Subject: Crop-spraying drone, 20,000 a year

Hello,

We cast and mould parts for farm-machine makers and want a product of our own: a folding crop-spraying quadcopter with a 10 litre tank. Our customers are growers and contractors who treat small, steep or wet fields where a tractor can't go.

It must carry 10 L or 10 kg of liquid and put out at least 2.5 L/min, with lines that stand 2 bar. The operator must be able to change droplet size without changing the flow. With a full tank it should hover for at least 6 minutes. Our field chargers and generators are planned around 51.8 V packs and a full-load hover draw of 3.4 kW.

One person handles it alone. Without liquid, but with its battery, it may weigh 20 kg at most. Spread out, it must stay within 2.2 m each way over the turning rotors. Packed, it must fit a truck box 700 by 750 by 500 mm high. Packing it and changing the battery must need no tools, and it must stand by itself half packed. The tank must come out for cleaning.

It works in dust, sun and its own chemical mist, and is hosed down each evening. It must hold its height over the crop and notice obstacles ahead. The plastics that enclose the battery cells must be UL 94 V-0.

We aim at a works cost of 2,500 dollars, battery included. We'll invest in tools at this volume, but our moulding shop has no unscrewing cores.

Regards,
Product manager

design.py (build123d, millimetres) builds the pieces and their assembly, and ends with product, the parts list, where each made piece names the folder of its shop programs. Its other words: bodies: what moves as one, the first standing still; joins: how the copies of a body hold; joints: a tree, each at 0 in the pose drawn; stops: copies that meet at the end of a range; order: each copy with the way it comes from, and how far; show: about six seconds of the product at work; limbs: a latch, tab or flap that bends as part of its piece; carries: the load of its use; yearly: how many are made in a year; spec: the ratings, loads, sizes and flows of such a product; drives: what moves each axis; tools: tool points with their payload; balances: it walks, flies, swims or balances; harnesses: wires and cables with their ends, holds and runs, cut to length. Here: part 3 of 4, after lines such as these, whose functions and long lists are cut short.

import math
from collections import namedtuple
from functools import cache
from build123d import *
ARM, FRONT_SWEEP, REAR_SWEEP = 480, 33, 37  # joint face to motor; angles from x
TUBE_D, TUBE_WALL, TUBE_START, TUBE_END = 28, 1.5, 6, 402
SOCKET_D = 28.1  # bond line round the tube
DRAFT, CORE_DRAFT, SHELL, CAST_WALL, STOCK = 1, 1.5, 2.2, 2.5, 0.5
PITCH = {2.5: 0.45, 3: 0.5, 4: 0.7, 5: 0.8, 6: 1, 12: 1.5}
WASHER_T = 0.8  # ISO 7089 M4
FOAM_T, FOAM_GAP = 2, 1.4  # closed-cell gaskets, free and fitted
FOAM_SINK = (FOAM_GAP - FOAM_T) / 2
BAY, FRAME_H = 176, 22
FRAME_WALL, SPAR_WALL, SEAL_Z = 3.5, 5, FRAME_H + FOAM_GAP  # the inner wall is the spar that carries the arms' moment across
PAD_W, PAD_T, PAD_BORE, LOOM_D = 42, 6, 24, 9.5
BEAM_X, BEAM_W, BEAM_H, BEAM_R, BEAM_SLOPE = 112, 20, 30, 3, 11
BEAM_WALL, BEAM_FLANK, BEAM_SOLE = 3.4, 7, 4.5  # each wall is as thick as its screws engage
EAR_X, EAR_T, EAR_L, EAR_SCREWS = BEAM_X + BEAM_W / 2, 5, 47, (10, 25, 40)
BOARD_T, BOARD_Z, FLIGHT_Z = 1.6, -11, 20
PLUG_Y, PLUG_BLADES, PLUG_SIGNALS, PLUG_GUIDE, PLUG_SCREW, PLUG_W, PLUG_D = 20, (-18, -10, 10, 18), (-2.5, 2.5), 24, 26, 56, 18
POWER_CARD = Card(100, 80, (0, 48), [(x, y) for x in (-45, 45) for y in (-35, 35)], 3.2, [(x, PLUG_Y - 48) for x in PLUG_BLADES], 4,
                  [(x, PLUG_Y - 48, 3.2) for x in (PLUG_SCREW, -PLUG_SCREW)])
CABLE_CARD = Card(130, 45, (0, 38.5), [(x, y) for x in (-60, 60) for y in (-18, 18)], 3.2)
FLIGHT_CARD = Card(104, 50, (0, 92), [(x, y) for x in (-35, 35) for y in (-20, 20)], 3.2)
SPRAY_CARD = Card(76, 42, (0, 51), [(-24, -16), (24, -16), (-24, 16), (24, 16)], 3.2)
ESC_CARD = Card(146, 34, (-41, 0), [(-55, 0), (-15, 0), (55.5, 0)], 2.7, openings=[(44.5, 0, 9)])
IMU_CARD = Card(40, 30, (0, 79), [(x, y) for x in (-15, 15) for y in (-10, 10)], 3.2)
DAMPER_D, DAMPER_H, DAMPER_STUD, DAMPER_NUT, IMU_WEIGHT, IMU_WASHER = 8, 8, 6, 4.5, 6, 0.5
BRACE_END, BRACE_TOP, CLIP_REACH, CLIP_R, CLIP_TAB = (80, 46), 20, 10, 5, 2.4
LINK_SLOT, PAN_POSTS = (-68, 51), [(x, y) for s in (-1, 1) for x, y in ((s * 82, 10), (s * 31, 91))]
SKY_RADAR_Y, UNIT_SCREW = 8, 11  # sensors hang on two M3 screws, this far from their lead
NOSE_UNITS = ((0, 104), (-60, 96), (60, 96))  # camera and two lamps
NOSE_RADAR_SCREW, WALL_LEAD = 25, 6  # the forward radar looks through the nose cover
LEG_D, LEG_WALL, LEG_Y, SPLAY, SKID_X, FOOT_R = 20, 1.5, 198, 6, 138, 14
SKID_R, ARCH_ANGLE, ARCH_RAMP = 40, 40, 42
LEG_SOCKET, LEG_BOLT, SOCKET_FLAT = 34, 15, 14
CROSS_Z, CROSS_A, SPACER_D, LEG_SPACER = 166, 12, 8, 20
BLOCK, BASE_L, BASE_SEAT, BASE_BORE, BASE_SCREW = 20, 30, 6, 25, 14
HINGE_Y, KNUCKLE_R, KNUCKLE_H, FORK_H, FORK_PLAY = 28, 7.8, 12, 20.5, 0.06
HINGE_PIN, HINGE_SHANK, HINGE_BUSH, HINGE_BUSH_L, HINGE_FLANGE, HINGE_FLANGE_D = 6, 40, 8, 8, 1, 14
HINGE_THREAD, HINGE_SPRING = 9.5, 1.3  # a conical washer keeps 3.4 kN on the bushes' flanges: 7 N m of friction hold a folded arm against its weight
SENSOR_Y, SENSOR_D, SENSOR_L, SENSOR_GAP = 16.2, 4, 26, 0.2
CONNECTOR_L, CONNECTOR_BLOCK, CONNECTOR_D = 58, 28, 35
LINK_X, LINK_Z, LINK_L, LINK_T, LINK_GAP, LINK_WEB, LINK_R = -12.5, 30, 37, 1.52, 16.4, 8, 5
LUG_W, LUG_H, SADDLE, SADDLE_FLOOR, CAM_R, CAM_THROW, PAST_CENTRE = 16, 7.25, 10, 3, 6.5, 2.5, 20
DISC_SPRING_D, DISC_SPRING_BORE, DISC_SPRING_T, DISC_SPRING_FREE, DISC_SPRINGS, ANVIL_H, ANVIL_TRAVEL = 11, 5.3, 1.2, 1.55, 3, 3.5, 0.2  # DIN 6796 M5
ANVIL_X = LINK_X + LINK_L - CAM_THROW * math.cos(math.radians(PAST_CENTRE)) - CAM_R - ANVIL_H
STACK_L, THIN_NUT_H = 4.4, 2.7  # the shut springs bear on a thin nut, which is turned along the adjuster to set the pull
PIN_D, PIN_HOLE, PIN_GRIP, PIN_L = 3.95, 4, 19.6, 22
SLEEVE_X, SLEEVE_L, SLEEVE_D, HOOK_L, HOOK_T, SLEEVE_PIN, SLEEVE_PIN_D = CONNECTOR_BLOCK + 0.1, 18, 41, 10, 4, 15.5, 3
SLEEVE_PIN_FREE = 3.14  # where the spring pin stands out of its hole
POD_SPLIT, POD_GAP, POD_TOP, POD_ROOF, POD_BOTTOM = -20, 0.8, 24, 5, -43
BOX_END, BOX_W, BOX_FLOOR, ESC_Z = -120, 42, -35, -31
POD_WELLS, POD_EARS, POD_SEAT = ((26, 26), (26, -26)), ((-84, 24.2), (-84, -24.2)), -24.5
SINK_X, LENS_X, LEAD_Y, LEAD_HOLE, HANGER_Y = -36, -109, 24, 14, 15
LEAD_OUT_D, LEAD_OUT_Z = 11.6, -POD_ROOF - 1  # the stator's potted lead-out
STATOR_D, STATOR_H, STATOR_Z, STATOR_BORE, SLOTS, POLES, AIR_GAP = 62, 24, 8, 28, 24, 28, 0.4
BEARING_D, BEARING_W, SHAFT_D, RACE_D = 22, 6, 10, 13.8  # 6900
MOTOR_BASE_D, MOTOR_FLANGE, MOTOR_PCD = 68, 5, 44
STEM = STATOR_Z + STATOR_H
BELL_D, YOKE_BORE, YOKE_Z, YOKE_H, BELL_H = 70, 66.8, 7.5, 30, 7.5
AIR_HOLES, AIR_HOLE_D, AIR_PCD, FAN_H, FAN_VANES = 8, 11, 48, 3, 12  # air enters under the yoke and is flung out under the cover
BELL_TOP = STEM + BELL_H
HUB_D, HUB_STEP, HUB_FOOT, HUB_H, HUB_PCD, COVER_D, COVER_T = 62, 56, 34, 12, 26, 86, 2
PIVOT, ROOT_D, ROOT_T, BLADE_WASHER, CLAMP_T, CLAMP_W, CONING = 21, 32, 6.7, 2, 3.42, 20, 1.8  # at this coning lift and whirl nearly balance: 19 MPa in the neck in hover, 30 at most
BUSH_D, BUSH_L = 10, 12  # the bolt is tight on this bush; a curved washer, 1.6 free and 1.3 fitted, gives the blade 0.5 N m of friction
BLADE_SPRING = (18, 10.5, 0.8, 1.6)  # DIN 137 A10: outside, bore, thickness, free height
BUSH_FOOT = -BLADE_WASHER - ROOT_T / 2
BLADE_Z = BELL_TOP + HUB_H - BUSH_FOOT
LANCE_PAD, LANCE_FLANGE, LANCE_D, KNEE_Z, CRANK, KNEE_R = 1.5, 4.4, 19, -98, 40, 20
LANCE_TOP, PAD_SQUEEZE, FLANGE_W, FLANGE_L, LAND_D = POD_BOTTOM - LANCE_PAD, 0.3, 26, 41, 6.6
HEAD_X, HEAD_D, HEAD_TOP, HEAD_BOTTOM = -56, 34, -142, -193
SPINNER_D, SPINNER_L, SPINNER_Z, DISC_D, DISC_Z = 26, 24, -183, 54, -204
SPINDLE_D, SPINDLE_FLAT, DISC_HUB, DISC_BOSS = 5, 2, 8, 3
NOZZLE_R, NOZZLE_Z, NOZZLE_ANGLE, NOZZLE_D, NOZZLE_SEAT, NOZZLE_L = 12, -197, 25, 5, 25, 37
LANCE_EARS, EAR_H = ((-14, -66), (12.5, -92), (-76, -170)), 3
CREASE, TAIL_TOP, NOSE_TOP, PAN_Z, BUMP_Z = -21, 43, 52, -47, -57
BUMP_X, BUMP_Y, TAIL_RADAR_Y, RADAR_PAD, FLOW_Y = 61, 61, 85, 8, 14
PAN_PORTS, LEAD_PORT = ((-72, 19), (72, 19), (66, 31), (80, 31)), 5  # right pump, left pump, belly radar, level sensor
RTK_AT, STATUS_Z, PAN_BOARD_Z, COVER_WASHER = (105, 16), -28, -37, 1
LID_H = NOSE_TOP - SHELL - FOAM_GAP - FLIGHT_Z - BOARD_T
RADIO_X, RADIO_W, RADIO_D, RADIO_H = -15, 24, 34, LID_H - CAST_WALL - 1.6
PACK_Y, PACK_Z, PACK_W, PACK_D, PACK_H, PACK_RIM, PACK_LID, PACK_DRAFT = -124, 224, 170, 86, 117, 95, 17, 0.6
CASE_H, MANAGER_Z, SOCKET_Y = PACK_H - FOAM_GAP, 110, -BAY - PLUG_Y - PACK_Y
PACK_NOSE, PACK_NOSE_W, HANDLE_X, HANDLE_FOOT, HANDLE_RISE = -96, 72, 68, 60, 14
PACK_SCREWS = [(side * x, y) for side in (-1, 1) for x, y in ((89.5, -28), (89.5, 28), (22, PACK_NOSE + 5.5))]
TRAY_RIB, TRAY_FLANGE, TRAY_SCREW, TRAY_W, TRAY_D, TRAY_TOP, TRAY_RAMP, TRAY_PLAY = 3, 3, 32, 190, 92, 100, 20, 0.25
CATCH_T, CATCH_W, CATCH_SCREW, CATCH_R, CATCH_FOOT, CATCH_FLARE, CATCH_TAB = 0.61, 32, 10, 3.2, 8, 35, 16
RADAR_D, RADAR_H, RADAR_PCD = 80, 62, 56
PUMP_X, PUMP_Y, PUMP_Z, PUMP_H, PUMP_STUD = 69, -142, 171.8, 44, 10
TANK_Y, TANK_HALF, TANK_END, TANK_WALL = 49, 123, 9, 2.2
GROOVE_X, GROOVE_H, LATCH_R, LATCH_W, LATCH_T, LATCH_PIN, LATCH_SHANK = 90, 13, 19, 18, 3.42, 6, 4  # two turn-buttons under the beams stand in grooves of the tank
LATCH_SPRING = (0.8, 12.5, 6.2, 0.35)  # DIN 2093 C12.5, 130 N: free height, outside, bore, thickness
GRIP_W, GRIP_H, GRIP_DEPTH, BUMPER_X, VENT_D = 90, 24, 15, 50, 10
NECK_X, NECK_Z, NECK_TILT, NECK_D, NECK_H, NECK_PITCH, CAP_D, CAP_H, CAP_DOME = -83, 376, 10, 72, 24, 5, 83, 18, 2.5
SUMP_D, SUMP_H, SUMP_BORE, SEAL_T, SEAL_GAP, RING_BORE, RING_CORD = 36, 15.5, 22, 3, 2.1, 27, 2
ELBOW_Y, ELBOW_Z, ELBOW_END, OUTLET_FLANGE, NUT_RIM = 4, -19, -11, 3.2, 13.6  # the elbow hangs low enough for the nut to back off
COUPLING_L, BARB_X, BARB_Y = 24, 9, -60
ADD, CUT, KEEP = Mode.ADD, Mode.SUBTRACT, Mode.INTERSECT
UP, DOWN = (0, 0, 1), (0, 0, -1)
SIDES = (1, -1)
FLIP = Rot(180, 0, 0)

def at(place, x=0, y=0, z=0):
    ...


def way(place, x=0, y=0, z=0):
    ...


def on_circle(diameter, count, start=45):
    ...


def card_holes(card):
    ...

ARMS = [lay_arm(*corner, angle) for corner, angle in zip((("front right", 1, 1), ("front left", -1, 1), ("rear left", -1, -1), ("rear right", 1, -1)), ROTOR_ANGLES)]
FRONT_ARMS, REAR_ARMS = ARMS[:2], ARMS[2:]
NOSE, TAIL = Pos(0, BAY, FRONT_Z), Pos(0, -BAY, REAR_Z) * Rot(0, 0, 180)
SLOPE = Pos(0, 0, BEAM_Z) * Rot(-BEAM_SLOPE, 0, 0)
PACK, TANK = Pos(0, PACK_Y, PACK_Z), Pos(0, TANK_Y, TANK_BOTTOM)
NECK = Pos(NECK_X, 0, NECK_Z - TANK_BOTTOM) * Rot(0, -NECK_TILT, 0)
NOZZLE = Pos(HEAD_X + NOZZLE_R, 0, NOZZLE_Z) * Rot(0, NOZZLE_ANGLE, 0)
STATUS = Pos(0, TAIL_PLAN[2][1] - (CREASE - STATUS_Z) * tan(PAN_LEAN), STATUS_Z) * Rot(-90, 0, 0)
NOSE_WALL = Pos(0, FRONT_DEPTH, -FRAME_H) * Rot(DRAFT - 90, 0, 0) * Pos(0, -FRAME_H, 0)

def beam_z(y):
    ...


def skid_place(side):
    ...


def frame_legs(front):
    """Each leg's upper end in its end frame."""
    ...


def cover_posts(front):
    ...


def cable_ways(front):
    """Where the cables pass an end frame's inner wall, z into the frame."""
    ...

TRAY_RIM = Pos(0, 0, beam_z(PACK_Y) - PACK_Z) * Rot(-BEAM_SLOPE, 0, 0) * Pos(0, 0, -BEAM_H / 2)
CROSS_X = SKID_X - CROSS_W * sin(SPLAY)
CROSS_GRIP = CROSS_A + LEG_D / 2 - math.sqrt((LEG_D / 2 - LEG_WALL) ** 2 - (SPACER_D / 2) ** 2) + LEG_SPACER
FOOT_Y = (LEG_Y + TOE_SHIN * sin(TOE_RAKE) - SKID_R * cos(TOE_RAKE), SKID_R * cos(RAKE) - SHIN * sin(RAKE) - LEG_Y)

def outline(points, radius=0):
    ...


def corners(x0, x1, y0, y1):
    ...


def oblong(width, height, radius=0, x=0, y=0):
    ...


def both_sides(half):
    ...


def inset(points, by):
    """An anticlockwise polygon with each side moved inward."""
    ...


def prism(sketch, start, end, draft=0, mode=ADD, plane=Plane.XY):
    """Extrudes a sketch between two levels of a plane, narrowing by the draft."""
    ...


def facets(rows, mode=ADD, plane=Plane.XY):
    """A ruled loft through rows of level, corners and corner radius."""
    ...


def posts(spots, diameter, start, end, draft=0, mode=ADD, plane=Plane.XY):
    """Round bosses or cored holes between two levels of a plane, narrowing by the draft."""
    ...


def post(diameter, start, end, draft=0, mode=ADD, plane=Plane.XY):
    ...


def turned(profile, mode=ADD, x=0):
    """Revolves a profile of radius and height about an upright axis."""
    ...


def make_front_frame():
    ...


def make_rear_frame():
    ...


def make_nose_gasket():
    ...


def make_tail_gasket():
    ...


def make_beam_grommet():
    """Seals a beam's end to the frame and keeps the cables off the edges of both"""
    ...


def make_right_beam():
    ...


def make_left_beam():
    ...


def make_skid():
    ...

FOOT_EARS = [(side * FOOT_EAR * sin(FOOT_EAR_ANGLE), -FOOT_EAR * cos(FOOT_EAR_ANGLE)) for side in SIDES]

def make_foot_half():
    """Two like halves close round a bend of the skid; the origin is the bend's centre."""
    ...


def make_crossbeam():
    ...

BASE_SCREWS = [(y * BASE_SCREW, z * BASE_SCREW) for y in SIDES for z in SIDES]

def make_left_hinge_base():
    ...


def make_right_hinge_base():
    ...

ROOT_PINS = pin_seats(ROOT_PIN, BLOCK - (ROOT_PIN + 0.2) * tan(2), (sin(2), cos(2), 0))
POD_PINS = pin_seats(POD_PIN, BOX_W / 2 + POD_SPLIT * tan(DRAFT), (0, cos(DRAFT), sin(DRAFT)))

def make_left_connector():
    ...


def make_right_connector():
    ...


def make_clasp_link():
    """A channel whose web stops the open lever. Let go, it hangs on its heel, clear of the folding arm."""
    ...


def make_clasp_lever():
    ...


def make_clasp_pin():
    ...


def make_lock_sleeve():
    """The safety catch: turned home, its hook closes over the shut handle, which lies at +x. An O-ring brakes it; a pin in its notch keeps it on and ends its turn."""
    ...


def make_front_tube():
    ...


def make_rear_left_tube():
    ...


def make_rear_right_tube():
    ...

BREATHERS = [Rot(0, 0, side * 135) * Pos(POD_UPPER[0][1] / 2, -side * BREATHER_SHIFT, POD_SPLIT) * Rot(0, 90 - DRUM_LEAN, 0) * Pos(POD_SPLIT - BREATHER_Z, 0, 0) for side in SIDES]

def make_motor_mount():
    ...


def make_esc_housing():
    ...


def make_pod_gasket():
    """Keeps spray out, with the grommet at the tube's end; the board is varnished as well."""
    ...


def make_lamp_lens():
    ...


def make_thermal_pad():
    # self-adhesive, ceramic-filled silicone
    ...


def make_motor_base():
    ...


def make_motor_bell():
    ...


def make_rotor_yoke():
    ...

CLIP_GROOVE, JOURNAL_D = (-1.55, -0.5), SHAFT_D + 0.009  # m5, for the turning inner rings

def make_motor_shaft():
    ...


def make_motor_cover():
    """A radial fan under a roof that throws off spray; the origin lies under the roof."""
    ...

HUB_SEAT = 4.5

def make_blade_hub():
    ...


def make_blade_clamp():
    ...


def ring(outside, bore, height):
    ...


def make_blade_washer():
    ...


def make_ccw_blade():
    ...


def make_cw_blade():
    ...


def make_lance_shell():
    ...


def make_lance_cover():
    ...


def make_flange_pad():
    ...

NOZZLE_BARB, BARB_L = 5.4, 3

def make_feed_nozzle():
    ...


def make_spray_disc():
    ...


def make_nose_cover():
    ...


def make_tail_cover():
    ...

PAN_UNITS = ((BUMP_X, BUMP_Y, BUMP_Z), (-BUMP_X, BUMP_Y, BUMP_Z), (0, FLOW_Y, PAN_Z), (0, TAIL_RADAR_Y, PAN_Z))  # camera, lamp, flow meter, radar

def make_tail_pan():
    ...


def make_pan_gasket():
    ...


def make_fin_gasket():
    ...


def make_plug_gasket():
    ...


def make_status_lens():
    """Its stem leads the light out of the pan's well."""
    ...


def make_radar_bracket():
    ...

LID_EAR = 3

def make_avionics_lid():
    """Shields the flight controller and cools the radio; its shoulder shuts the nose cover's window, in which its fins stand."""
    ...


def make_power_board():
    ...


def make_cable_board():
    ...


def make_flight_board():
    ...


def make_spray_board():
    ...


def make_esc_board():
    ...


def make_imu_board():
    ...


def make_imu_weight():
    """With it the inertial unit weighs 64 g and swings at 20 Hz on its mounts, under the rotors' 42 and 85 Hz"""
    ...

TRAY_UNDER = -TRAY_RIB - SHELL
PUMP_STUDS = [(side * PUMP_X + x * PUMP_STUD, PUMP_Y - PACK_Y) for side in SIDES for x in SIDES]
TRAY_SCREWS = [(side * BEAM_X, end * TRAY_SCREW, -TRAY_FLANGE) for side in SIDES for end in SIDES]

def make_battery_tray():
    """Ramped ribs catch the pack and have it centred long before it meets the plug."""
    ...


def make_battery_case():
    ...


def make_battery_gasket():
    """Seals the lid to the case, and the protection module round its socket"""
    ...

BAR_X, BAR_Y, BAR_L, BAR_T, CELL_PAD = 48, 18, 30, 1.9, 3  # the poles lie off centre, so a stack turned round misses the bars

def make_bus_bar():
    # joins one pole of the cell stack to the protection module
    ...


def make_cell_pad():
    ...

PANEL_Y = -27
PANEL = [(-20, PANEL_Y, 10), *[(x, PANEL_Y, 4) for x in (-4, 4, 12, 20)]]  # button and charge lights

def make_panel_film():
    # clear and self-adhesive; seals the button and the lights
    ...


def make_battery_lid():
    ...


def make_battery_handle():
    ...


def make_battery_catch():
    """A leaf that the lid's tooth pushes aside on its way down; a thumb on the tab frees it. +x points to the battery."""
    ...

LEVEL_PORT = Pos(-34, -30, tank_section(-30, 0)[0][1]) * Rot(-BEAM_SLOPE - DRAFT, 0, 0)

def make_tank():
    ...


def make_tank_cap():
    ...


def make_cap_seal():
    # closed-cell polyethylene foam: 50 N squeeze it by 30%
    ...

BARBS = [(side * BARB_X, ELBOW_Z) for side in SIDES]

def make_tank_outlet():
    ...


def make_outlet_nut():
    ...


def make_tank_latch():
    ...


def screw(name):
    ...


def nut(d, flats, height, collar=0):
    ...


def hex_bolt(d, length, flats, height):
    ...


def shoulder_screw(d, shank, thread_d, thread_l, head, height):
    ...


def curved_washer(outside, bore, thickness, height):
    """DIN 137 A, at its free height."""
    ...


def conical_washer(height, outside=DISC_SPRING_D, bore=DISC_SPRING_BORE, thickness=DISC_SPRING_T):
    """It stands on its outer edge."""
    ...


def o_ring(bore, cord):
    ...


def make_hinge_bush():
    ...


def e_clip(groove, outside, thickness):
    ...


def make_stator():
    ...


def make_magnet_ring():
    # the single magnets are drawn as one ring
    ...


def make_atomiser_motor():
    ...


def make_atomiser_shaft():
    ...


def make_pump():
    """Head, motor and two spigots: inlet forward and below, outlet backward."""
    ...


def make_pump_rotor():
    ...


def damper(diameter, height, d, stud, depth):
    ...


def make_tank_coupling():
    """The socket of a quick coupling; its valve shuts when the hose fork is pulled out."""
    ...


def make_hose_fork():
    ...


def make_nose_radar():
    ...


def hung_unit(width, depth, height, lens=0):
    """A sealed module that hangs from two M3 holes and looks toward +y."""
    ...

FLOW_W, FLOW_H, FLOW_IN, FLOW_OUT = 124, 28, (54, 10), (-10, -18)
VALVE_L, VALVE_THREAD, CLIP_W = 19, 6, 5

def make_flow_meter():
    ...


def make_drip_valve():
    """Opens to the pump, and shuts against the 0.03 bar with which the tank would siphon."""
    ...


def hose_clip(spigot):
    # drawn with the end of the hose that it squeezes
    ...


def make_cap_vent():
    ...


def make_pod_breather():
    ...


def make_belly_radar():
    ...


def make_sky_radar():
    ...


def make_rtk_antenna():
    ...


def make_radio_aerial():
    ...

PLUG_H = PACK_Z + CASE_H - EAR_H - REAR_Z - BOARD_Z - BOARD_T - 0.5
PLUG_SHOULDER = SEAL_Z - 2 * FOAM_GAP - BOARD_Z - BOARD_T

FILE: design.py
def make_battery_plug():
    """Two pointed pins draw it into line, on the board's rubber mounts, before the blades enter."""
    with BuildPart() as part:
        prism(oblong(PLUG_W, PLUG_D, 3), 0, PLUG_H)
        prism(oblong(2 * PLUG_SCREW + 9, 10, 3), 0, 9)
        prism(oblong(PLUG_W + 10, PLUG_D + 10, 4), PLUG_SHOULDER - 3, PLUG_SHOULDER)
        for x in PLUG_BLADES:
            facets([(PLUG_H + z, inset(corners(x - 1, x + 1, -6, 6), by), 0) for z, by in ((0, 0), (8, 0), (10, 0.7))])
        posts([(x, 0) for x in PLUG_SIGNALS], 1.5, PLUG_H, PLUG_H + 7)
        for side in SIDES:
            turned([(0, PLUG_H), (2, PLUG_H), (2, PLUG_H + 11), (0.5, PLUG_H + 15), (0, PLUG_H + 15)], x=side * PLUG_GUIDE)
        posts(both_sides([(PLUG_SCREW, 0)]), 3, 0, 8, mode=CUT)
    return part.part


MANAGER_W, MANAGER_H, SENSE_Y, SENSE_X = 120, 14, 22, 74


def make_battery_manager():
    mouth, seam = CASE_H - EAR_H - MANAGER_Z, PACK_H - MANAGER_Z
    with BuildPart() as part:
        prism(oblong(MANAGER_W, 72, 3), 0, MANAGER_H)
        prism(outline(corners(-32.5, 32.5, SOCKET_Y - 13, -20), 3), seam, seam + 13)
        prism(oblong(PLUG_W + 2, PLUG_D, 3, 0, SOCKET_Y), mouth, seam)
        for x, y, diameter in PANEL:
            posts([(x, y)], diameter, MANAGER_H, seam + PACK_LID)
        for x in PLUG_BLADES:  # the sprung contacts in these slots are left undrawn
            facets([(mouth + z, inset(corners(x - 1, x + 1, SOCKET_Y - 6, SOCKET_Y + 6), -by), 0) for z, by in ((0, 1.1), (1.5, 0.3), (11, 0.3))], CUT)
        posts([(x, SOCKET_Y) for x in PLUG_SIGNALS], 2.2, mouth, mouth + 8, mode=CUT)
        posts(both_sides([(PLUG_GUIDE, SOCKET_Y)]), 4.1, mouth, mouth + 15.5, mode=CUT)
        posts(both_sides([(PLUG_GUIDE, SOCKET_Y)]), 6.6, mouth, mouth + 2, 40, CUT)
        for side, width in zip(SIDES, (20.3, 4.1)):  # sockets for the cell taps and the thermistor
            prism(oblong(width, 4.5, 0, SENSE_Y, MANAGER_H / 2), side * MANAGER_W / 2, side * (MANAGER_W / 2 - 3.2), mode=CUT, plane=Plane.YZ)
    return part.part


def block(width, depth, height, radius=2):
    with BuildPart() as part:
        prism(oblong(width, depth, radius), 0, height)
    return part.part


def make_cell_stack():
    height = MANAGER_Z - SHELL - CELL_PAD
    with BuildPart() as part:
        add(block(158, 78, height, 4))
        with Locations(*[((k - 6) * 11.2, side * 39, height / 2) for k in range(13) for side in SIDES]):
            Box(0.8, 4, height, mode=CUT)
        for side in SIDES:
            prism(oblong(16, BAR_L, 3, side * BAR_X, BAR_Y), height, height + CELL_PAD - BAR_T)  # poles
    return part.part


def make_strainer():
    with BuildPart() as part:
        turned([(9.4, 0), (12, 0), (12, 1), (10, 1), (9, 30), (0, 30), (0, 29.4), (8.4, 29.4)])
        for plane in (Plane.XZ, Plane.YZ):
            posts([(0, z) for z in (8, 14, 20, 26)], 4, -15, 15, mode=CUT, plane=plane)  # mesh
    return part.part


def make_level_sensor():
    # its barbed grommet is drawn as squeezed in the hole
    with BuildPart() as part:
        turned([(0, -6), (5, -6), (9, -2), (9, 0), (6, 0), (6, 3.4), (6.5, 3.4), (5.8, 5.5), (0, 11)])
    return part.part


def make_tank_bumper():
    with BuildPart() as part:
        post(12, 0, -4, 13)
    return part.part


def bush(hole, length, bore, squeeze):
    r = hole / 2
    with BuildPart() as part:
        turned([(bore / 2, -1), (r + 0.8, -1), (r + 0.8, 0), (r + squeeze, 0), (r + squeeze, length - 0.6), (r - 0.3, length), (bore / 2, length)])
    return part.part


def p_clip(bore):
    with BuildPart() as part:
        prism(oblong(8, CLIP_REACH + 3, 1, 0, 1.5 - CLIP_REACH / 2), 0, CLIP_TAB)
        posts([(-CLIP_REACH, CLIP_R)], bore + 2.3, -4, 4, plane=Plane.YZ)
        posts([(-CLIP_REACH, CLIP_R)], bore, -4, 4, mode=CUT, plane=Plane.YZ)
        post(3.3, 0, CLIP_TAB, mode=CUT)
    return part.part


def make_arm_sensor():
    with BuildPart() as part:
        post(SENSOR_D, 0, -SENSOR_L, plane=Plane.YZ)
    return part.part


# ---- Fasteners: what each does, its standard, and where its copies sit
def facing(place, spot, direction=UP):
    return place * Plane(spot, z_dir=direction).location


FEET = [skid_place(side) * Plane((0, y, SKID_R), x_dir=(0, half, 0), z_dir=(half, 0, 0)).location for side in SIDES for y in FOOT_Y for half in SIDES]
LEG_BOLTS = [facing(frame * leg, (0, -SOCKET_FLAT, -LEG_BOLT), (0, -1, 0)) for frame, front in ((NOSE, True), (TAIL, False)) for leg in frame_legs(front)]
CROSS_BOLTS = [facing(Pos(), (side * CROSS_X, LEG_Y + LEG_D / 2 + CROSS_A, CROSS_Z), (0, 1, 0)) for side in SIDES]
CLASP_PINS = [arm.clasp * Plane((LINK_X + x, PIN_GRIP / 2 - 0.05, LINK_Z), x_dir=DOWN, z_dir=(0, 1, 0)).location for arm in ARMS for x in (0, LINK_L)]

CLASP_SPRINGS = [facing(arm.clasp, (SADDLE_FLOOR + (k + k % 2) * STACK_L / DISC_SPRINGS, 0, LINK_Z), (SIDES[k % 2], 0, 0)) for arm in ARMS for k in range(DISC_SPRINGS)]
HINGE_AXES = [arm.hinge * Pos(0, arm.side * HINGE_Y, 0) for arm in ARMS]
SLEEVE = Pos(SLEEVE_X, 0, 0) * Rot(0, 90, 0)
PAD_GROMMET, POD_GROMMET = -BASE_L - PAD_T + 0.3, TUBE_END - ARM + 4.3
PIVOTS = [arm.rotor * Rot(0, 0, turn) * Pos(PIVOT, 0, BLADE_Z) for arm in ARMS for turn in (0, 180)]
OUTLET, CAP = TANK * Pos(0, 0, -SUMP_H), TANK * NECK * Pos(0, 0, NECK_H + SEAL_GAP)
COUPLING = OUTLET * Pos(0, ELBOW_END, ELBOW_Z) * Rot(90, 0, 0)
LATCHES = [SLOPE * Pos(side * BEAM_X, TANK_Y, -BEAM_H / 2) * FLIP for side in SIDES]
CATCH = Pos(BEAM_X - BEAM_W / 2, PACK_Y, beam_z(PACK_Y)) * Rot(0, 0, 180)
IMU, RADIO = NOSE * Pos(*IMU_CARD.centre, BOARD_Z + DAMPER_H), NOSE * Pos(*FLIGHT_CARD.centre, FLIGHT_Z + BOARD_T) * Pos(RADIO_X, 0, 0)
PUMPS = [Pos(side * PUMP_X, PUMP_Y, PUMP_Z) for side in SIDES]
RTK_PLACES = [TAIL * Pos(*spot, TAIL_TOP) for spot in both_sides([RTK_AT])]
NOSE_PLACES = [NOSE * Pos(*spot, -FRAME_H) for spot in NOSE_UNITS]
PAN_PLACES = [TAIL * Pos(spot) for spot in PAN_UNITS]
SKY_RADAR, BELLY_RADAR = NOSE * Pos(0, SKY_RADAR_Y, FRAME_H), PACK * Pos(0, 0, TRAY_UNDER)
LEVEL_SENSOR = TANK * LEVEL_PORT
COVER_SEATS = [frame * Pos(*spot, FRAME_H + SHELL) for frame, front in ((NOSE, True), (TAIL, False)) for spot in cover_posts(front)]
ROOT_SEATS, TRAY_SEATS = [arm.hinge * seat for arm in ARMS for seat in ROOT_PINS], [facing(PACK * TRAY_RIM, spot, DOWN) for spot in TRAY_SCREWS]
POD_CLIPS = [arm.pod * Pos(*POD_EARS[arm.side < 0], POD_SEAT) * Rot(0, 0, 90 - 90 * arm.side) * FLIP for arm in REAR_ARMS]
VALVES = [PAN_PLACES[2] * Pos(-side * FLOW_IN[0], FLOW_IN[1], -FLOW_H) for side in SIDES]
PRESSURE_SPIGOTS = [*[arm.motor * NOZZLE * Pos(0, 0, NOZZLE_L - BARB_L) for arm in REAR_ARMS], *[facing(pump, (0, -23, 0), (0, -1, 0)) for pump in PUMPS],
                    *[facing(valve, (0, 0, -VALVE_L), DOWN) for valve in VALVES], *[facing(PAN_PLACES[2], (side * (FLOW_W / 2 + 9), *FLOW_OUT), (side, 0, 0)) for side in SIDES]]
SUCTION_SPIGOTS = [*[facing(pump, (0, 26, -17), (0, 1, 0)) for pump in PUMPS], *[facing(OUTLET, (x, BARB_Y + BARB_L, z), (0, -1, 0)) for x, z in BARBS]]
SCREWS = {  # every machine screw without a locknut has a locking patch on its thread
    "Beam screw": ("ISO7380 M6x12", [facing(Pos(), (side * (EAR_X + EAR_T), end * (BAY - y), beam_z(end * (BAY - y))), (side, 0, 0)) for end in SIDES for side in SIDES for y in EAR_SCREWS]),
    "Leg bolt": ("ISO4762 M4x35", LEG_BOLTS),
    "Crossbeam bolt": ("ISO4762 M4x40", CROSS_BOLTS),
    "Foot screw": ("TAPPING 2.9x9.5", [foot * Pos(*FOOT_EARS[0], EAR_H) for foot in FEET]),
    "Hinge base screw": ("ISO4762 M4x12", [facing(arm.hinge, (BASE_SEAT - BASE_L, *spot), (1, 0, 0)) for arm in ARMS for spot in BASE_SCREWS]),
    "Root pin screw": ("ISO7380 M4x8", [seat * Pos(0, 0, WASHER_T) for seat in ROOT_SEATS]),
    "Pod pin screw": ("ISO7380 M4x8", [arm.pod * seat for arm in ARMS for seat in POD_PINS]),
    "Motor screw": ("ISO4762 M4x10", [facing(arm.seat, (*spot, -POD_ROOF), DOWN) for arm in ARMS for spot in on_circle(MOTOR_PCD, 4)]),
    "Hub screw": ("ISO4762 M3x10", [arm.rotor * Pos(*spot, BELL_TOP + HUB_SEAT) for arm in ARMS for spot in on_circle(HUB_PCD, 4)]),
    "Blade bolt": ("ISO7380 M6x25", [pivot * Pos(0, 0, BUSH_FOOT + BUSH_L + CLAMP_T) for pivot in PIVOTS]),
    "ESC screw": ("ISO4762 M2.5x6", [arm.pod * Pos(*spot, ESC_Z + BOARD_T) for arm in ARMS for spot in card_holes(ESC_CARD)]),
    "Pod screw": ("ISO4762 M3x10", [facing(arm.pod, (*spot, POD_SEAT - (0 if arm.front or spot != POD_EARS[arm.side < 0] else CLIP_TAB)), DOWN)
                                    for arm in ARMS for spot in POD_WELLS + POD_EARS]),
    "Aerial screw": ("ISO7380 M3x8", [facing(arm.motor, (0, y * HANGER_Y, LANCE_TOP - SHELL), DOWN) for arm in FRONT_ARMS for y in SIDES]),
    "Lance screw": ("ISO4762 M3x10", [facing(arm.motor, (0, y * HANGER_Y, LANCE_TOP - LANCE_FLANGE + 0.14), DOWN) for arm in REAR_ARMS for y in SIDES]),
    "Lance shell screw": ("TAPPING 2.9x9.5", [facing(arm.motor, (x, -EAR_H, z), (0, -1, 0)) for arm in REAR_ARMS for x, z in LANCE_EARS]),
    "Disc screw": ("ISO4762 M2.5x6", [facing(arm.motor, (HEAD_X, 0, DISC_Z - DISC_BOSS), DOWN) for arm in REAR_ARMS]),
    "Board screw": ("ISO7380 M3x8", [NOSE * Pos(*spot, BOARD_Z + BOARD_T) for spot in card_holes(CABLE_CARD)]),
    "Power board screw": ("ISO7380 M3x5", [TAIL * Pos(*spot, BOARD_Z + BOARD_T) for spot in card_holes(POWER_CARD)]),
    "Plug screw": ("ISO7380 M3x8", [facing(TAIL, (side * PLUG_SCREW, PLUG_Y, BOARD_Z), DOWN) for side in SIDES]),
    "IMU screw": ("ISO7380 M3x12", [IMU * Pos(*spot, IMU_WEIGHT + IMU_WASHER + BOARD_T) for spot in IMU_CARD.holes]),
    "Nose radar screw": ("ISO7380 M3x8", [NOSE * NOSE_WALL * Pos(side * NOSE_RADAR_SCREW, 0, SHELL) for side in SIDES]),
    "Avionics screw": ("ISO4762 M3x10", [NOSE * Pos(*spot, FLIGHT_Z + BOARD_T + LID_EAR) for spot in card_holes(FLIGHT_CARD)]),
    "Spray board screw": ("TAPPING 2.9x9.5", [TAIL * Pos(*spot, PAN_BOARD_Z + BOARD_T) for spot in card_holes(SPRAY_CARD)]),
    "Sensor screw": ("ISO7380 M3x8", [place * Pos(side * UNIT_SCREW, 0, grip) for places, grip in ((NOSE_PLACES, CAST_WALL), ([*PAN_PLACES[:3], SKY_RADAR], SHELL)) for place in places for side in SIDES]),
    "Tail radar screw": ("ISO7380 M3x16", [PAN_PLACES[3] * Pos(side * UNIT_SCREW, 0, SHELL) for side in SIDES]),
    "Pan screw": ("ISO7380 M3x8", [facing(TAIL, (*spot, PAN_Z), DOWN) for spot in PAN_POSTS]),
    "Cover screw": ("ISO7380 M3x10", [seat * Pos(0, 0, COVER_WASHER) for seat in COVER_SEATS]),
    "Tray screw": ("ISO7380 M4x8", [seat * Pos(0, 0, WASHER_T) for seat in TRAY_SEATS]),
    "Belly screw": ("ISO7380 M4x8", [PACK * Pos(*spot, -TRAY_RIB) for spot in on_circle(RADAR_PCD, 4) + PUMP_STUDS]),
    "Catch screw": ("ISO7380 M3x4", [facing(CATCH, (CATCH_T, y * CATCH_SCREW, 0), (1, 0, 0)) for y in SIDES]),
    "Battery screw": ("TAPPING 2.9x9.5", [facing(PACK, (*spot, CASE_H - EAR_H), DOWN) for spot in PACK_SCREWS]),
    "Handle screw": ("TAPPING 2.9x9.5", [PACK * Pos(side * HANDLE_X, 0, PACK_H + PACK_LID + EAR_H) for side in SIDES]),
}


def fitted(name):
    standard, places = SCREWS[name]
    return copies(screw(standard), places)


def copies(piece, places):
    return [place * piece for place in places]


def on_arms(piece, frame, place=Pos(), arms=ARMS):
    return copies(piece, [getattr(arm, frame) * place for arm in arms])


if __name__ == "__main__":
    LEFT_HANDED, RIGHT_HANDED = ARMS[1::2], ARMS[0::2]
    BEARINGS = [arm.seat * Pos(0, 0, z) for arm in ARMS for z in (0, STEM - BEARING_W)]
    assembly = Compound(children=[
        NOSE * make_front_frame(),  # Front frame-1
        TAIL * make_rear_frame(),  # Rear frame-1
        SLOPE * Pos(BEAM_X, 0, 0) * make_right_beam(),  # Right beam-1
        SLOPE * Pos(-BEAM_X, 0, 0) * make_left_beam(),  # Left beam-1
        *copies(make_beam_grommet(), [frame * place for frame, front in ((NOSE, True), (TAIL, False)) for place in cable_ways(front)]),  # Beam grommet
        *copies(make_skid(), map(skid_place, SIDES)),  # Skid
        *copies(make_foot_half(), FEET),  # Foot half
        Pos(0, LEG_Y + (LEG_D + CROSS_A) / 2, CROSS_Z) * make_crossbeam(),  # Crossbeam-1
        *copies(ring(SPACER_D, 4.3, CROSS_A - 2 * LEG_WALL), [bolt * Pos(0, 0, LEG_WALL - CROSS_A) for bolt in CROSS_BOLTS]),  # Crossbeam spacer
        *copies(ring(SPACER_D, 4.3, LEG_SPACER), [bolt * Pos(0, 0, -CROSS_GRIP) for bolt in CROSS_BOLTS]),  # Leg spacer
        *copies(nut(4, 7, 3.2, 1.8), [bolt * Pos(0, 0, -grip) * FLIP for bolts, grip in ((LEG_BOLTS, 2 * SOCKET_FLAT), (CROSS_BOLTS, CROSS_GRIP)) for bolt in bolts]),  # Leg nut
        *on_arms(make_left_hinge_base(), "hinge", arms=LEFT_HANDED),  # Left hinge base
        *on_arms(make_right_hinge_base(), "hinge", arms=RIGHT_HANDED),  # Right hinge base
        *[arm.hinge * Pos(-SENSOR_GAP, -arm.side * SENSOR_Y, 0) * make_arm_sensor() for arm in ARMS],  # Arm sensor
        *copies(bush(5, PAD_T - 1, 3.4, 0.15), [facing(arm.hinge, (-BASE_L - PAD_T + 0.3, -arm.side * SENSOR_Y, 0), (1, 0, 0)) for arm in ARMS]),  # Sensor bush
        *copies(bush(PAD_BORE, PAD_T - 1, LOOM_D, 0.2), [facing(arm.hinge, (PAD_GROMMET, 0, 0), (1, 0, 0)) for arm in ARMS]),  # Frame grommet
        *copies(bush(PAD_BORE, 4, LOOM_D, 0.2), [facing(arm.pod, (POD_GROMMET, 0, 0), (-1, 0, 0)) for arm in ARMS]),  # Pod grommet
        *copies(make_hinge_bush(), [facing(axis, (0, 0, end * KNUCKLE_H), (0, 0, end)) for axis in HINGE_AXES for end in SIDES]),  # Hinge bush
        *copies(shoulder_screw(HINGE_PIN, HINGE_SHANK, 5, HINGE_THREAD, 10, 4.5), [axis * Pos(0, 0, FORK_H) for axis in HINGE_AXES]),  # Hinge bolt
        *copies(conical_washer(HINGE_SPRING), [facing(axis, (0, 0, -FORK_H), DOWN) for axis in HINGE_AXES]),  # Hinge spring
        *copies(nut(5, 8, 4.7, 1.5), [facing(axis, (0, 0, -FORK_H - HINGE_SPRING), DOWN) for axis in HINGE_AXES]),  # Hinge nut
        *on_arms(make_left_connector(), "hinge", arms=LEFT_HANDED),  # Left connector
        *on_arms(make_right_connector(), "hinge", arms=RIGHT_HANDED),  # Right connector
        *copies(conical_washer(STACK_L / DISC_SPRINGS), CLASP_SPRINGS),  # Clasp spring
        *on_arms(hex_bolt(5, 20, 8, ANVIL_H), "clasp", Pos(ANVIL_X, 0, LINK_Z) * Rot(0, 90, 0)),  # Clasp adjuster
        *on_arms(nut(5, 8, THIN_NUT_H), "clasp", Pos(SADDLE_FLOOR + STACK_L, 0, LINK_Z) * Rot(0, 90, 0)),  # Adjuster nut
        *on_arms(nut(5, 8, 4.7, 1.5), "clasp", Pos(-ANVIL_TRAVEL, 0, LINK_Z) * Rot(0, -90, 0)),  # Clasp nut
        *on_arms(make_clasp_link(), "clasp", Pos(LINK_X, 0, LINK_Z)),  # Clasp link
        *on_arms(make_clasp_lever(), "clasp", Pos(LINK_X + LINK_L, 0, LINK_Z)),  # Clasp lever
        *copies(make_clasp_pin(), CLASP_PINS),  # Clasp pin
        *copies(e_clip(3.2, 7, 0.6), [pin * Pos(0, 0, -PIN_GRIP - 0.62) for pin in CLASP_PINS]),  # Clasp clip
        *on_arms(make_lock_sleeve(), "hinge", SLEEVE),  # Lock sleeve
        *on_arms(o_ring(CONNECTOR_D, 1.5), "hinge", SLEEVE * Pos(0, 0, 1.1)),  # Sleeve ring
        *on_arms(ring(SLEEVE_PIN_FREE, SLEEVE_PIN_FREE - 1.1, 6), "hinge", Pos(SLEEVE_X + SLEEVE_PIN, 0, SOCKET_D / 2 + 0.1)),  # Sleeve pin
        *on_arms(make_front_tube(), "hinge", arms=FRONT_ARMS),  # Front tube
        ARMS[2].hinge * make_rear_left_tube(),  # Rear left tube-1
        ARMS[3].hinge * make_rear_right_tube(),  # Rear right tube-1
        *on_arms(make_motor_mount(), "pod"),  # Motor mount
        *copies(make_pod_breather(), [arm.pod * seat for arm in ARMS for seat in BREATHERS]),  # Pod breather
        *on_arms(make_esc_housing(), "pod"),  # ESC housing
        *on_arms(make_pod_gasket(), "pod", Pos(0, 0, POD_SPLIT - POD_GAP - 0.1)),  # Pod gasket
        *on_arms(make_esc_board(), "pod", Pos(*ESC_CARD.centre, ESC_Z)),  # ESC board
        *copies(make_thermal_pad(), [*[arm.pod * Pos(SINK_X, 0, BOX_FLOOR + SHELL + 0.1) for arm in ARMS], RADIO * Pos(0, 0, RADIO_H)]),  # Thermal pad
        *on_arms(make_lamp_lens(), "pod", Pos(LENS_X, 0, BOX_FLOOR) * FLIP, FRONT_ARMS),  # Red lamp lens
        *on_arms(make_lamp_lens(), "pod", Pos(LENS_X, 0, BOX_FLOOR) * FLIP, REAR_ARMS),  # Yellow lamp lens
        *on_arms(make_motor_base(), "seat"),  # Motor base
        *on_arms(bush(LEAD_HOLE, POD_ROOF + MOTOR_FLANGE, LEAD_OUT_D - 0.3, 0.2), "seat", Pos(0, LEAD_Y, -POD_ROOF)),  # Lead bush
        *copies(ring(BEARING_D, RACE_D + 0.1, BEARING_W), BEARINGS),  # Bearing outer ring
        *copies(ring(RACE_D, SHAFT_D, BEARING_W), BEARINGS),  # Bearing inner ring
        *on_arms(ring(13, SHAFT_D + 0.2, STEM - 2 * BEARING_W), "rotor", Pos(0, 0, BEARING_W)),  # Bearing spacer
        *on_arms(make_stator(), "seat", Pos(0, 0, STATOR_Z)),  # Stator
        *on_arms(make_magnet_ring(), "rotor", Pos(0, 0, STATOR_Z - 0.5)),  # Magnet ring
        *on_arms(make_rotor_yoke(), "rotor", Pos(0, 0, YOKE_Z)),  # Rotor yoke
        *on_arms(make_motor_bell(), "rotor", Pos(0, 0, STEM)),  # Motor bell
        *on_arms(make_motor_shaft(), "rotor"),  # Motor shaft
        *on_arms(e_clip(8, 16, 1), "rotor", Pos(0, 0, CLIP_GROOVE[1] - 1.02)),  # Shaft clip
        *on_arms(ring(13, SHAFT_D + 0.1, 0.5), "rotor", Pos(0, 0, CLIP_GROOVE[1])),  # Shaft shim
        *on_arms(make_motor_cover(), "rotor", Pos(0, 0, BELL_TOP + FAN_H)),  # Motor cover
        *on_arms(make_blade_hub(), "rotor", Pos(0, 0, BELL_TOP)),  # Blade hub
        *copies(make_blade_washer(), [pivot * Pos(0, 0, z) for pivot in PIVOTS for z in (BUSH_FOOT, ROOT_T / 2)]),  # Blade washer
        *copies(ring(BUSH_D, 6.2, BUSH_L), [pivot * Pos(0, 0, BUSH_FOOT) for pivot in PIVOTS]),  # Blade bush
        *copies(curved_washer(*BLADE_SPRING), [pivot * Pos(0, 0, ROOT_T / 2 + BLADE_WASHER - 0.15) for pivot in PIVOTS]),  # Blade spring
        *copies(make_ccw_blade(), PIVOTS[0:2] + PIVOTS[4:6]),  # CCW blade
        *copies(make_cw_blade(), PIVOTS[2:4] + PIVOTS[6:8]),  # CW blade
        *on_arms(make_blade_clamp(), "rotor", Pos(0, 0, BELL_TOP + HUB_H + BUSH_L)),  # Blade clamp
        *on_arms(make_radio_aerial(), "motor", Pos(0, 0, LANCE_TOP), FRONT_ARMS),  # Radio aerial
        *on_arms(make_flange_pad(), "motor", Pos(0, 0, LANCE_TOP - PAD_SQUEEZE / 2) * Rot(0, 0, 90)),  # Flange pad
        *on_arms(make_lance_shell(), "motor", arms=REAR_ARMS),  # Lance shell
        *on_arms(make_lance_cover(), "motor", arms=REAR_ARMS),  # Lance cover
        *on_arms(make_feed_nozzle(), "motor", NOZZLE, REAR_ARMS),  # Feed nozzle
        *on_arms(make_atomiser_motor(), "motor", Pos(HEAD_X, 0, SPINNER_Z), REAR_ARMS),  # Atomiser motor
        *on_arms(make_atomiser_shaft(), "motor", Pos(HEAD_X, 0, DISC_Z), REAR_ARMS),  # Atomiser shaft
        *on_arms(make_spray_disc(), "motor", Pos(HEAD_X, 0, DISC_Z), REAR_ARMS),  # Spray disc
        NOSE * Pos(*CABLE_CARD.centre, BOARD_Z) * make_cable_board(),  # Cable board-1
        NOSE * Pos(*FLIGHT_CARD.centre, FLIGHT_Z) * make_flight_board(),  # Flight board-1
        NOSE * Pos(*FLIGHT_CARD.centre, FLIGHT_Z + BOARD_T) * make_avionics_lid(),  # Avionics lid-1
        SKY_RADAR * make_sky_radar(),  # Upward radar-1
        RADIO * block(RADIO_W, RADIO_D, RADIO_H),  # Link module-1
        *copies(damper(DAMPER_D, DAMPER_H, 3, DAMPER_STUD, DAMPER_NUT), [IMU * Pos(*spot, -DAMPER_H) for spot in IMU_CARD.holes]),  # IMU damper
        IMU * make_imu_weight(),  # IMU weight-1
        *copies(ring(7, 3.2, IMU_WASHER), [IMU * Pos(*spot, IMU_WEIGHT) for spot in IMU_CARD.holes]),  # IMU washer
        IMU * Pos(0, 0, IMU_WEIGHT + IMU_WASHER) * make_imu_board(),  # IMU board-1
        NOSE * NOSE_WALL * make_nose_radar(),  # Nose radar-1
        NOSE * Pos(0, 0, FRAME_H + FOAM_SINK) * make_nose_gasket(),  # Nose gasket-1
        NOSE * Pos(*FLIGHT_CARD.centre, FLIGHT_Z + BOARD_T + LID_H + FOAM_SINK) * make_fin_gasket(),  # Fin gasket-1
        *copies(p_clip(6), POD_CLIPS),  # Pod clip
        NOSE * make_nose_cover(),  # Nose cover-1
        *copies(hung_unit(30, 22, 22, 16), [NOSE_PLACES[0], PAN_PLACES[0]]),  # Camera
        *copies(hung_unit(30, 16, 22, 19), [*NOSE_PLACES[1:], PAN_PLACES[1]]),  # Spotlight
        TAIL * Pos(*POWER_CARD.centre, BOARD_Z) * make_power_board(),  # Power board-1
        TAIL * Pos(0, PLUG_Y, BOARD_Z + BOARD_T) * make_battery_plug(),  # Battery plug-1
        *copies(damper(DAMPER_D, DAMPER_H, 3, DAMPER_STUD, DAMPER_NUT), [TAIL * Pos(*spot, BOARD_Z - DAMPER_H) for spot in card_holes(POWER_CARD)]),  # Board damper
        TAIL * Pos(0, PLUG_Y, SEAL_Z - FOAM_GAP - FOAM_T) * make_plug_gasket(),  # Plug gasket-1
        TAIL * Pos(0, 0, FRAME_H + FOAM_SINK) * make_tail_gasket(),  # Tail gasket-1
        TAIL * Pos(0, 0, FOAM_SINK - SEAL_Z) * make_pan_gasket(),  # Pan gasket-1
        *copies(bush(LEAD_PORT, 4, 2.6, 0.15), [TAIL * Pos(*spot, PAN_Z) for spot in PAN_PORTS]),  # Pan grommet
        TAIL * make_tail_cover(),  # Tail cover-1
        *copies(make_rtk_antenna(), RTK_PLACES),  # RTK antenna
        *copies(nut(10, 16, 5), [place * Pos(0, 0, -SHELL) * FLIP for place in RTK_PLACES]),  # Antenna nut
        TAIL * make_tail_pan(),  # Tail pan-1
        TAIL * STATUS * make_status_lens(),  # Status lens-1
        TAIL * Pos(*SPRAY_CARD.centre, PAN_BOARD_Z) * make_spray_board(),  # Spray board-1
        PAN_PLACES[2] * make_flow_meter(),  # Flow meter-1
        *copies(make_drip_valve(), VALVES),  # Drip valve
        *copies(hose_clip(4.6), PRESSURE_SPIGOTS),  # Hose clip
        *copies(hose_clip(6.5), SUCTION_SPIGOTS),  # Suction clip
        PAN_PLACES[3] * FLIP * make_radar_bracket(),  # Radar bracket-1
        PAN_PLACES[3] * Pos(0, 0, -RADAR_PAD) * hung_unit(53, 18, 37),  # Tail radar-1
        PACK * make_battery_tray(),  # Battery tray-1
        BELLY_RADAR * make_belly_radar(),  # Belly radar-1
        *copies(make_pump(), PUMPS),  # Pump
        *copies(make_pump_rotor(), [pump * Pos(0, 0, 5) for pump in PUMPS]),  # Pump rotor
        *copies(damper(15, 25, 4, 8, 8), [pump * Pos(x * PUMP_STUD, 0, PUMP_H / 2) for pump in PUMPS for x in SIDES]),  # Pump damper
        CATCH * make_battery_catch(),  # Battery catch-1
        PACK * make_battery_case(),  # Battery case-1
        PACK * Pos(0, 0, SHELL) * make_cell_stack(),  # Cell stack-1
        *copies(make_bus_bar(), [PACK * Pos(side * BAR_X, BAR_Y, MANAGER_Z - BAR_T) for side in SIDES]),  # Bus bar
        PACK * Pos(0, 0, MANAGER_Z - CELL_PAD) * make_cell_pad(),  # Cell pad-1
        PACK * Pos(0, 0, MANAGER_Z) * make_battery_manager(),  # Battery manager-1
        PACK * Pos(0, 0, CASE_H + FOAM_SINK) * make_battery_gasket(),  # Battery gasket-1
        PACK * Pos(0, PANEL_Y, PACK_H + PACK_LID) * make_panel_film(),  # Panel film-1
        PACK * Pos(0, 0, PACK_H) * make_battery_lid(),  # Battery lid-1
        PACK * Pos(0, 0, PACK_H + PACK_LID) * make_battery_handle(),  # Battery handle-1
        TANK * make_tank(),  # Tank-1
        CAP * make_tank_cap(),  # Tank cap-1
        CAP * Pos(0, 0, -SEAL_T) * make_cap_seal(),  # Cap seal-1
        CAP * Pos(0, 0, CAP_DOME) * make_cap_vent(),  # Cap vent-1
        *copies(make_tank_bumper(), [NOSE * Pos(side * BUMPER_X, 0, -FRAME_H) * Rot(-90 - DRAFT, 0, 0) * Pos(0, -12, 0) for side in SIDES]),  # Tank bumper
        OUTLET * make_tank_outlet(),  # Tank outlet-1
        OUTLET * make_outlet_nut(),  # Outlet nut-1
        OUTLET * Pos(0, 0, -0.4 * RING_CORD) * o_ring(RING_BORE, RING_CORD),  # Outlet seal-1

        COUPLING * make_tank_coupling(),  # Tank coupling-1
        COUPLING * make_hose_fork(),  # Hose fork-1
        *copies(make_tank_latch(), LATCHES),  # Tank latch
        *copies(conical_washer(*LATCH_SPRING), [latch * Pos(0, 0, (LATCH_T + LATCH_SHANK - LATCH_SPRING[0]) / 2) for latch in LATCHES]),  # Latch spring
        *copies(shoulder_screw(LATCH_PIN, LATCH_SHANK, 4, BEAM_SOLE, 12, 3), [latch * Pos(0, 0, LATCH_SHANK) for latch in LATCHES]),  # Latch screw
        OUTLET * Pos(0, 0, -1) * make_strainer(),  # Strainer-1
        LEVEL_SENSOR * make_level_sensor(),  # Level sensor-1
        *copies(ring(9, 4.3, WASHER_T), ROOT_SEATS),  # Root washer
        *copies(ring(9, 4.3, WASHER_T), TRAY_SEATS),  # Tray washer
        *copies(ring(7, 3.1, COVER_WASHER), COVER_SEATS),  # Cover washer
        *fitted("Beam screw"),  # Beam screw
        *fitted("Leg bolt"),  # Leg bolt
        *fitted("Crossbeam bolt"),  # Crossbeam bolt
        *fitted("Foot screw"),  # Foot screw
        *fitted("Hinge base screw"),  # Hinge base screw
        *fitted("Root pin screw"),  # Root pin screw
        *fitted("Pod pin screw"),  # Pod pin screw
        *fitted("Motor screw"),  # Motor screw
        *fitted("Hub screw"),  # Hub screw
        *fitted("Blade bolt"),  # Blade bolt
        *fitted("ESC screw"),  # ESC screw
        *fitted("Pod screw"),  # Pod screw
        *fitted("Aerial screw"),  # Aerial screw
        *fitted("Lance screw"),  # Lance screw
        *fitted("Lance shell screw"),  # Lance shell screw
        *fitted("Disc screw"),  # Disc screw
        *fitted("Board screw"),  # Board screw
        *fitted("Power board screw"),  # Power board screw
        *fitted("Plug screw"),  # Plug screw
        *fitted("IMU screw"),  # IMU screw
        *fitted("Nose radar screw"),  # Nose radar screw
        *fitted("Avionics screw"),  # Avionics screw
        *fitted("Spray board screw"),  # Spray board screw
        *fitted("Sensor screw"),  # Sensor screw
        *fitted("Tail radar screw"),  # Tail radar screw
        *fitted("Pan screw"),  # Pan screw
        *fitted("Cover screw"),  # Cover screw
        *fitted("Tray screw"),  # Tray screw
        *fitted("Belly screw"),  # Belly screw
        *fitted("Catch screw"),  # Catch screw
        *fitted("Battery screw"),  # Battery screw
        *fitted("Handle screw"),  # Handle screw
    ])


# ---- The product
def of(name, index, each=1):
    """The copies of a piece that belong to one arm, side or place."""
    return [f"{name}-{index * each + k + 1}" for k in range(each)]


def one(name, index=0):
    return f"{name}-{index + 1}"


def put(names, direction=None, travel=40, place=Pos()):
    step = {"put": [names] if isinstance(names, str) else names}
    return {**step, "from": way(place, *direction), "travel": travel} if direction else step


def group(name, direction, travel, place, *steps, **words):
    return [{"group": name, "steps": list(steps)}, put("@" + name, direction, travel, place) | words]


def hinge(name, on, moves, place, spot, axis, **words):
    return {"name": name, "type": "hinge", "on": on, "moves": moves, "at": at(place, *spot), "axis": way(place, *axis), **words}


def thread(d, pitch, start, end, male=False):
    return {"male": male, "d": d, "pitch": pitch, "from": list(start), "to": list(end)}


DARK, BLACK, GREY, ANODISED = "#3c4142 paint", "#24272a plastic", "#a3a396 plastic", "#2f343a anodised aluminium"
MADE = (
    ("aluminium A380", DARK, "Front frame, Rear frame, Left hinge base, Right hinge base, Left connector, Right connector, Motor mount, ESC housing, Avionics lid"),
    ("aluminium 6061-T6", ANODISED, "Right beam, Left beam, Skid, Crossbeam, Front tube, Rear left tube, Rear right tube, Motor base, Motor bell, Blade hub, Blade clamp, Tank latch"),
    ("mild steel S235", "#4a4f55 paint", "Rotor yoke"),
    ("mild steel S235", "zinc steel", "IMU weight"),
    ("stainless steel 420", "stainless steel", "Motor shaft"),
    ("stainless steel 420", "blackened steel", "Clasp lever"),
    ("stainless steel 304", "blackened steel", "Clasp link"),
    ("stainless steel 304", "stainless steel", "Clasp pin"),
    ("stainless spring steel 301", "stainless steel", "Battery catch"),
    ("PA6-GF30", BLACK, "CCW blade, CW blade, Motor cover, Battery tray, Battery handle, Radar bracket"),
    ("PA6-GF30", "#3c4142 plastic", "Lance shell, Lance cover"),
    ("PBT-GF30", "#b9bcb8 plastic", "Spray disc"),
    ("stainless steel 316", "blackened steel", "Feed nozzle"),
    ("ASA", GREY, "Nose cover, Tail cover, Tail pan"),
    ("PC-ABS V0", "#3a3d40 plastic", "Battery case, Battery lid"),
    ("PC", "#e2484d plastic", "Red lamp lens, Status lens"),
    ("PC", "#d8c820 plastic", "Yellow lamp lens"),
    ("HDPE", "#ecebe2 plastic", "Tank"),
    ("PP", "#45443c plastic", "Tank cap, Tank outlet, Outlet nut"),
    ("TPU", "#3d423c plastic", "Foot half"),
    ("PA6-GF30", "#e0343c plastic", "Lock sleeve"),
    ("silicone", "#8fa3b8 plastic", "Thermal pad"),
    ("rubber EPDM", "black rubber", "Pod gasket, Flange pad, Cell pad, Beam grommet"),
    ("foam", "black rubber", "Nose gasket, Tail gasket, Pan gasket, Fin gasket, Plug gasket"),
    ("foam", "black rubber", "Battery gasket"),  # silicone foam, rated UL 94 V-0 at 2 mm
    ("copper", "copper", "Bus bar"),
    ("foam", "#ecebe2 plastic", "Cap seal"),
    ("PET", BLACK, "Blade washer"),
    ("PC", "clear", "Panel film"),  # flame-retardant grade, rated UL 94 V-0 at 0.25 mm
    ("FR4", "#1c6b3a plastic", "ESC board, Power board, Cable board, Flight board, Spray board, IMU board"),
)
UNIT_THREADS = [thread(3, PITCH[3], (side * UNIT_SCREW, 0, 0), (side * UNIT_SCREW, 0, -8)) for side in SIDES]
MOTOR = "frameless brushless outrunner motor 6224, 24N28P, 84 rpm/V, 52 V 2000 W peak"
ATOMISER = "sealed brushless motor 26 x 24 with driver and PWM input, 52 V 25 W"
PUMP = "diaphragm pump with motor, 52 V 30 W, 1.5 L/min"
QUICK_COUPLING = "valved PP quick coupling with FKM seals, M12 x 1.5, with a fork for two 8 x 6 hoses"
DAMPER_THREADS = [thread(3, PITCH[3], (0, 0, 0), (0, 0, -DAMPER_STUD), True), thread(3, PITCH[3], (0, 0, DAMPER_H), (0, 0, DAMPER_H - DAMPER_NUT))]


def bought(name, finish, grams, threads=(), **words):
    return {"bought": name, "finish": finish, "grams": grams, **({"threads": list(threads)} if threads else {}), **words}


pieces = {name: {"folder": "lamp_lens" if "lamp lens" in name else name.lower().replace(" ", "_"), "material": material, "finish": finish}
          for material, finish, names in MADE for name in names.split(", ")}
pieces["Battery catch"]["flexible"] = True
pieces |= {name: {"bought": standard, "finish": "stainless steel"} for name, (standard, _) in SCREWS.items()}
pieces |= {name: {"bought": standard, "finish": "stainless steel"} for name, standard in (
    ("Root washer", "ISO7089 M4"), ("Tray washer", "ISO7089 M4"), ("Clasp nut", "ISO7040 M5"), ("Adjuster nut", "ISO4035 M5"),
    ("Leg nut", "ISO10511 M4"), ("Hinge nut", "ISO7040 M5"), ("Antenna nut", "ISO4035 M10x0.75"), ("Clasp clip", "DIN6799 3.2"), ("Shaft clip", "DIN6799 8"))}
pieces |= {
    "Clasp adjuster": {"bought": "ISO4017 M5x20", "finish": "zinc steel"},  # class 10.9, zinc flake, with a locking patch under the thin nut
    "Sleeve pin": bought("coiled spring pin ISO 8750 3 x 6, stainless", "stainless steel", 0.2),
    "Clasp spring": bought("conical spring washer DIN 6796 M5, zinc flake", "zinc steel", 0.7), "Hinge spring": bought("conical spring washer DIN 6796 M5, zinc flake", "zinc steel", 0.7),
    "Hinge bolt": bought("shoulder screw ISO 7379 6 x 40, M5, class 12.9, zinc flake", "zinc steel", 12, [thread(5, PITCH[5], (0, 0, -HINGE_SHANK), (0, 0, -HINGE_SHANK - HINGE_THREAD), True)]),
    "Hinge bush": bought("flanged polymer plain bearing 6 x 8 x 8, flange 14 x 1", BLACK, 0.4, material="PA6-GF30"),
    "Sleeve ring": {"bought": "ORING 35x1.5", "material": "rubber EPDM"}, "Outlet seal": {"bought": "ORING 27x2", "material": "rubber FKM"},
    "Blade spring": bought("curved spring washer DIN 137 A10, stainless", "stainless steel", 1.1, flexible=True),
    "Latch spring": bought("disc spring DIN 2093 C12.5, stainless", "stainless steel", 0.3, flexible=True),
    "Latch screw": bought("low-head shoulder screw 6 x 4, M4, stainless", "stainless steel", 3.6, [thread(4, PITCH[4], (0, 0, -LATCH_SHANK), (0, 0, -LATCH_SHANK - BEAM_SOLE), True)]),
    "Cover washer": bought("bonded sealing washer M3, stainless", "stainless steel", 0.2),
    "IMU washer": {"bought": "NYLON M3"},
    "IMU damper": bought("silicone gel anti-vibration mount 8 x 8, 0.25 N/mm, M3 male and female", "#8fa3b8 plastic", 1.2, DAMPER_THREADS),
    "Board damper": bought("anti-vibration mount 8 x 8, M3 male and female", BLACK, 1.3, DAMPER_THREADS),
    "Frame grommet": bought("slit EPDM rubber cable grommet 24 x 5, bore 9.5", "black rubber", 2.8), "Pod grommet": bought("slit EPDM rubber cable grommet 24 x 4, bore 9.5", "black rubber", 2.4),
    "Pan grommet": bought("slit EPDM rubber grommet sleeve 5 x 4", "black rubber", 0.1),
    "Pod breather": bought("press-in membrane breather plug for a 6 mm hole", "#141516 plastic", 0.2, material="PP"),
    "Bearing spacer": bought("round spacer 13 x 10.2 x 20", "aluminium", 2.8),
    "Tank coupling": bought(QUICK_COUPLING, "#45443c plastic", 8, [thread(12, PITCH[12], (0, 0, 0), (0, 0, -8), True)]), "Hose fork": bought(QUICK_COUPLING, "#45443c plastic", 5),
    "Link module": bought("2.4 GHz control and video link module, two camera inputs, 12 V 4 W", "aluminium", 28),
    "Nose radar": bought("sealed 24 GHz forward radar module, 12 V 2 W, CAN", BLACK, 30),
    "Crossbeam spacer": bought("round spacer 8 x 4.3 x 9", "aluminium", 0.9),
    "Leg spacer": bought("round spacer 8 x 4.3 x 20", "aluminium", 1.9),
    "Blade bush": bought("round spacer 10 x 6.2 x 12", "stainless steel", 4.6),
    "Sensor bush": bought("rubber grommet sleeve 5 x 5", "black rubber", 0.1),
    "Lead bush": bought("EPDM rubber grommet sleeve 14 x 10", "black rubber", 0.8),
    "Shaft shim": bought("shim ring DIN 988 10 x 13 x 0.5", "stainless steel", 0.2),
    "Bearing outer ring": {"bought": "BEARING 6900"}, "Bearing inner ring": {"bought": "BEARING 6900"},
    "Stator": bought(MOTOR, "copper", 350), "Magnet ring": bought(MOTOR, "chrome", 70),
    "Atomiser motor": bought(ATOMISER, "blackened steel", 52), "Atomiser shaft": bought(ATOMISER, "stainless steel", 6, [thread(2.5, PITCH[2.5], (0, 0, 0), (0, 0, 5))]),
    "Pump": bought(PUMP, BLACK, 230, [thread(4, PITCH[4], (x * PUMP_STUD, 0, PUMP_H / 2), (x * PUMP_STUD, 0, PUMP_H / 2 - 10)) for x in SIDES]),
    "Pump rotor": bought(PUMP, "blackened steel", 60),
    "Pump damper": bought("anti-vibration mount 15 x 25, M4 male and female", BLACK, 10, [thread(4, PITCH[4], (0, 0, 0), (0, 0, -8), True), thread(4, PITCH[4], (0, 0, 25), (0, 0, 17))]),
    "Flow meter": bought("two-channel electromagnetic flow meter, 12 V 1 W, CAN", BLACK, 140,
                         UNIT_THREADS + [thread(6, PITCH[6], (*spot, -FLOW_H), (*spot, VALVE_THREAD + 1.5 - FLOW_H)) for spot in both_sides([FLOW_IN])]),
    "Drip valve": bought("spring check valve, opens at 0.3 bar, M6 with FKM seal, spigot for 6 x 4 hose", "stainless steel", 7, [thread(6, PITCH[6], (0, 0, 0), (0, 0, VALVE_THREAD), True)]),
    "Hose clip": bought("stainless one-ear hose clip 7 x 5", "stainless steel", 0.5, set=True),  # pinched shut behind the barb
    "Suction clip": bought("stainless one-ear hose clip 9 x 5", "stainless steel", 0.7, set=True),
    "Cap vent": bought("snap-in umbrella air inlet valve for a 10 mm hole, 10 L/min at 10 mbar, FKM", "#ecebe2 plastic", 0.5, material="PP"),
    "Tank bumper": {"bought": "FOOT 12x4"},
    "Level sensor": bought("push-in optical liquid level sensor with sealing grommet and M8 socket, 12 V", BLACK, 8),
    "Pod clip": bought("nylon P-clip 6", BLACK, 0.5),
    "Strainer": bought("stainless mesh strainer 20 x 30, 100 mesh", "stainless steel", 6),
    "Arm sensor": bought("inductive proximity sensor 4 x 26, range 1.5 mm, 12 V", "stainless steel", 3),
    "Camera": bought("sealed FPV camera module, 12 V 1.5 W", BLACK, 28, UNIT_THREADS),
    "Spotlight": bought("sealed LED spotlight, 12 V 1.5 W", DARK, 22, UNIT_THREADS),
    "Tail radar": bought("24 GHz rear radar module, 12 V 2 W, CAN", "#c9d2c6 plastic", 55, UNIT_THREADS),
    "Upward radar": bought("24 GHz upward radar module, 12 V 1.5 W, CAN", BLACK, 35),
    "Belly radar": bought("24 GHz all-round radar module, 12 V 5 W, CAN", "#333b36 plastic", 330, [thread(4, PITCH[4], (*spot, 0), (*spot, -8)) for spot in on_circle(RADAR_PCD, 4)]),
    "RTK antenna": bought("RTK GNSS antenna with receiver, 12 V 0.6 W, CAN", GREY, 25, [thread(10, 0.75, (0, 0, 0), (0, 0, -8), True)]),
    "Radio aerial": bought("2.4 GHz whip aerial with flange", BLACK, 8),
    "Battery plug": bought("blade power connector with guide pins and two signal pins, 60 V 200 A", BLACK, 75, [thread(3, PITCH[3], (x, 0, 0), (x, 0, 8)) for x in (PLUG_SCREW, -PLUG_SCREW)]),
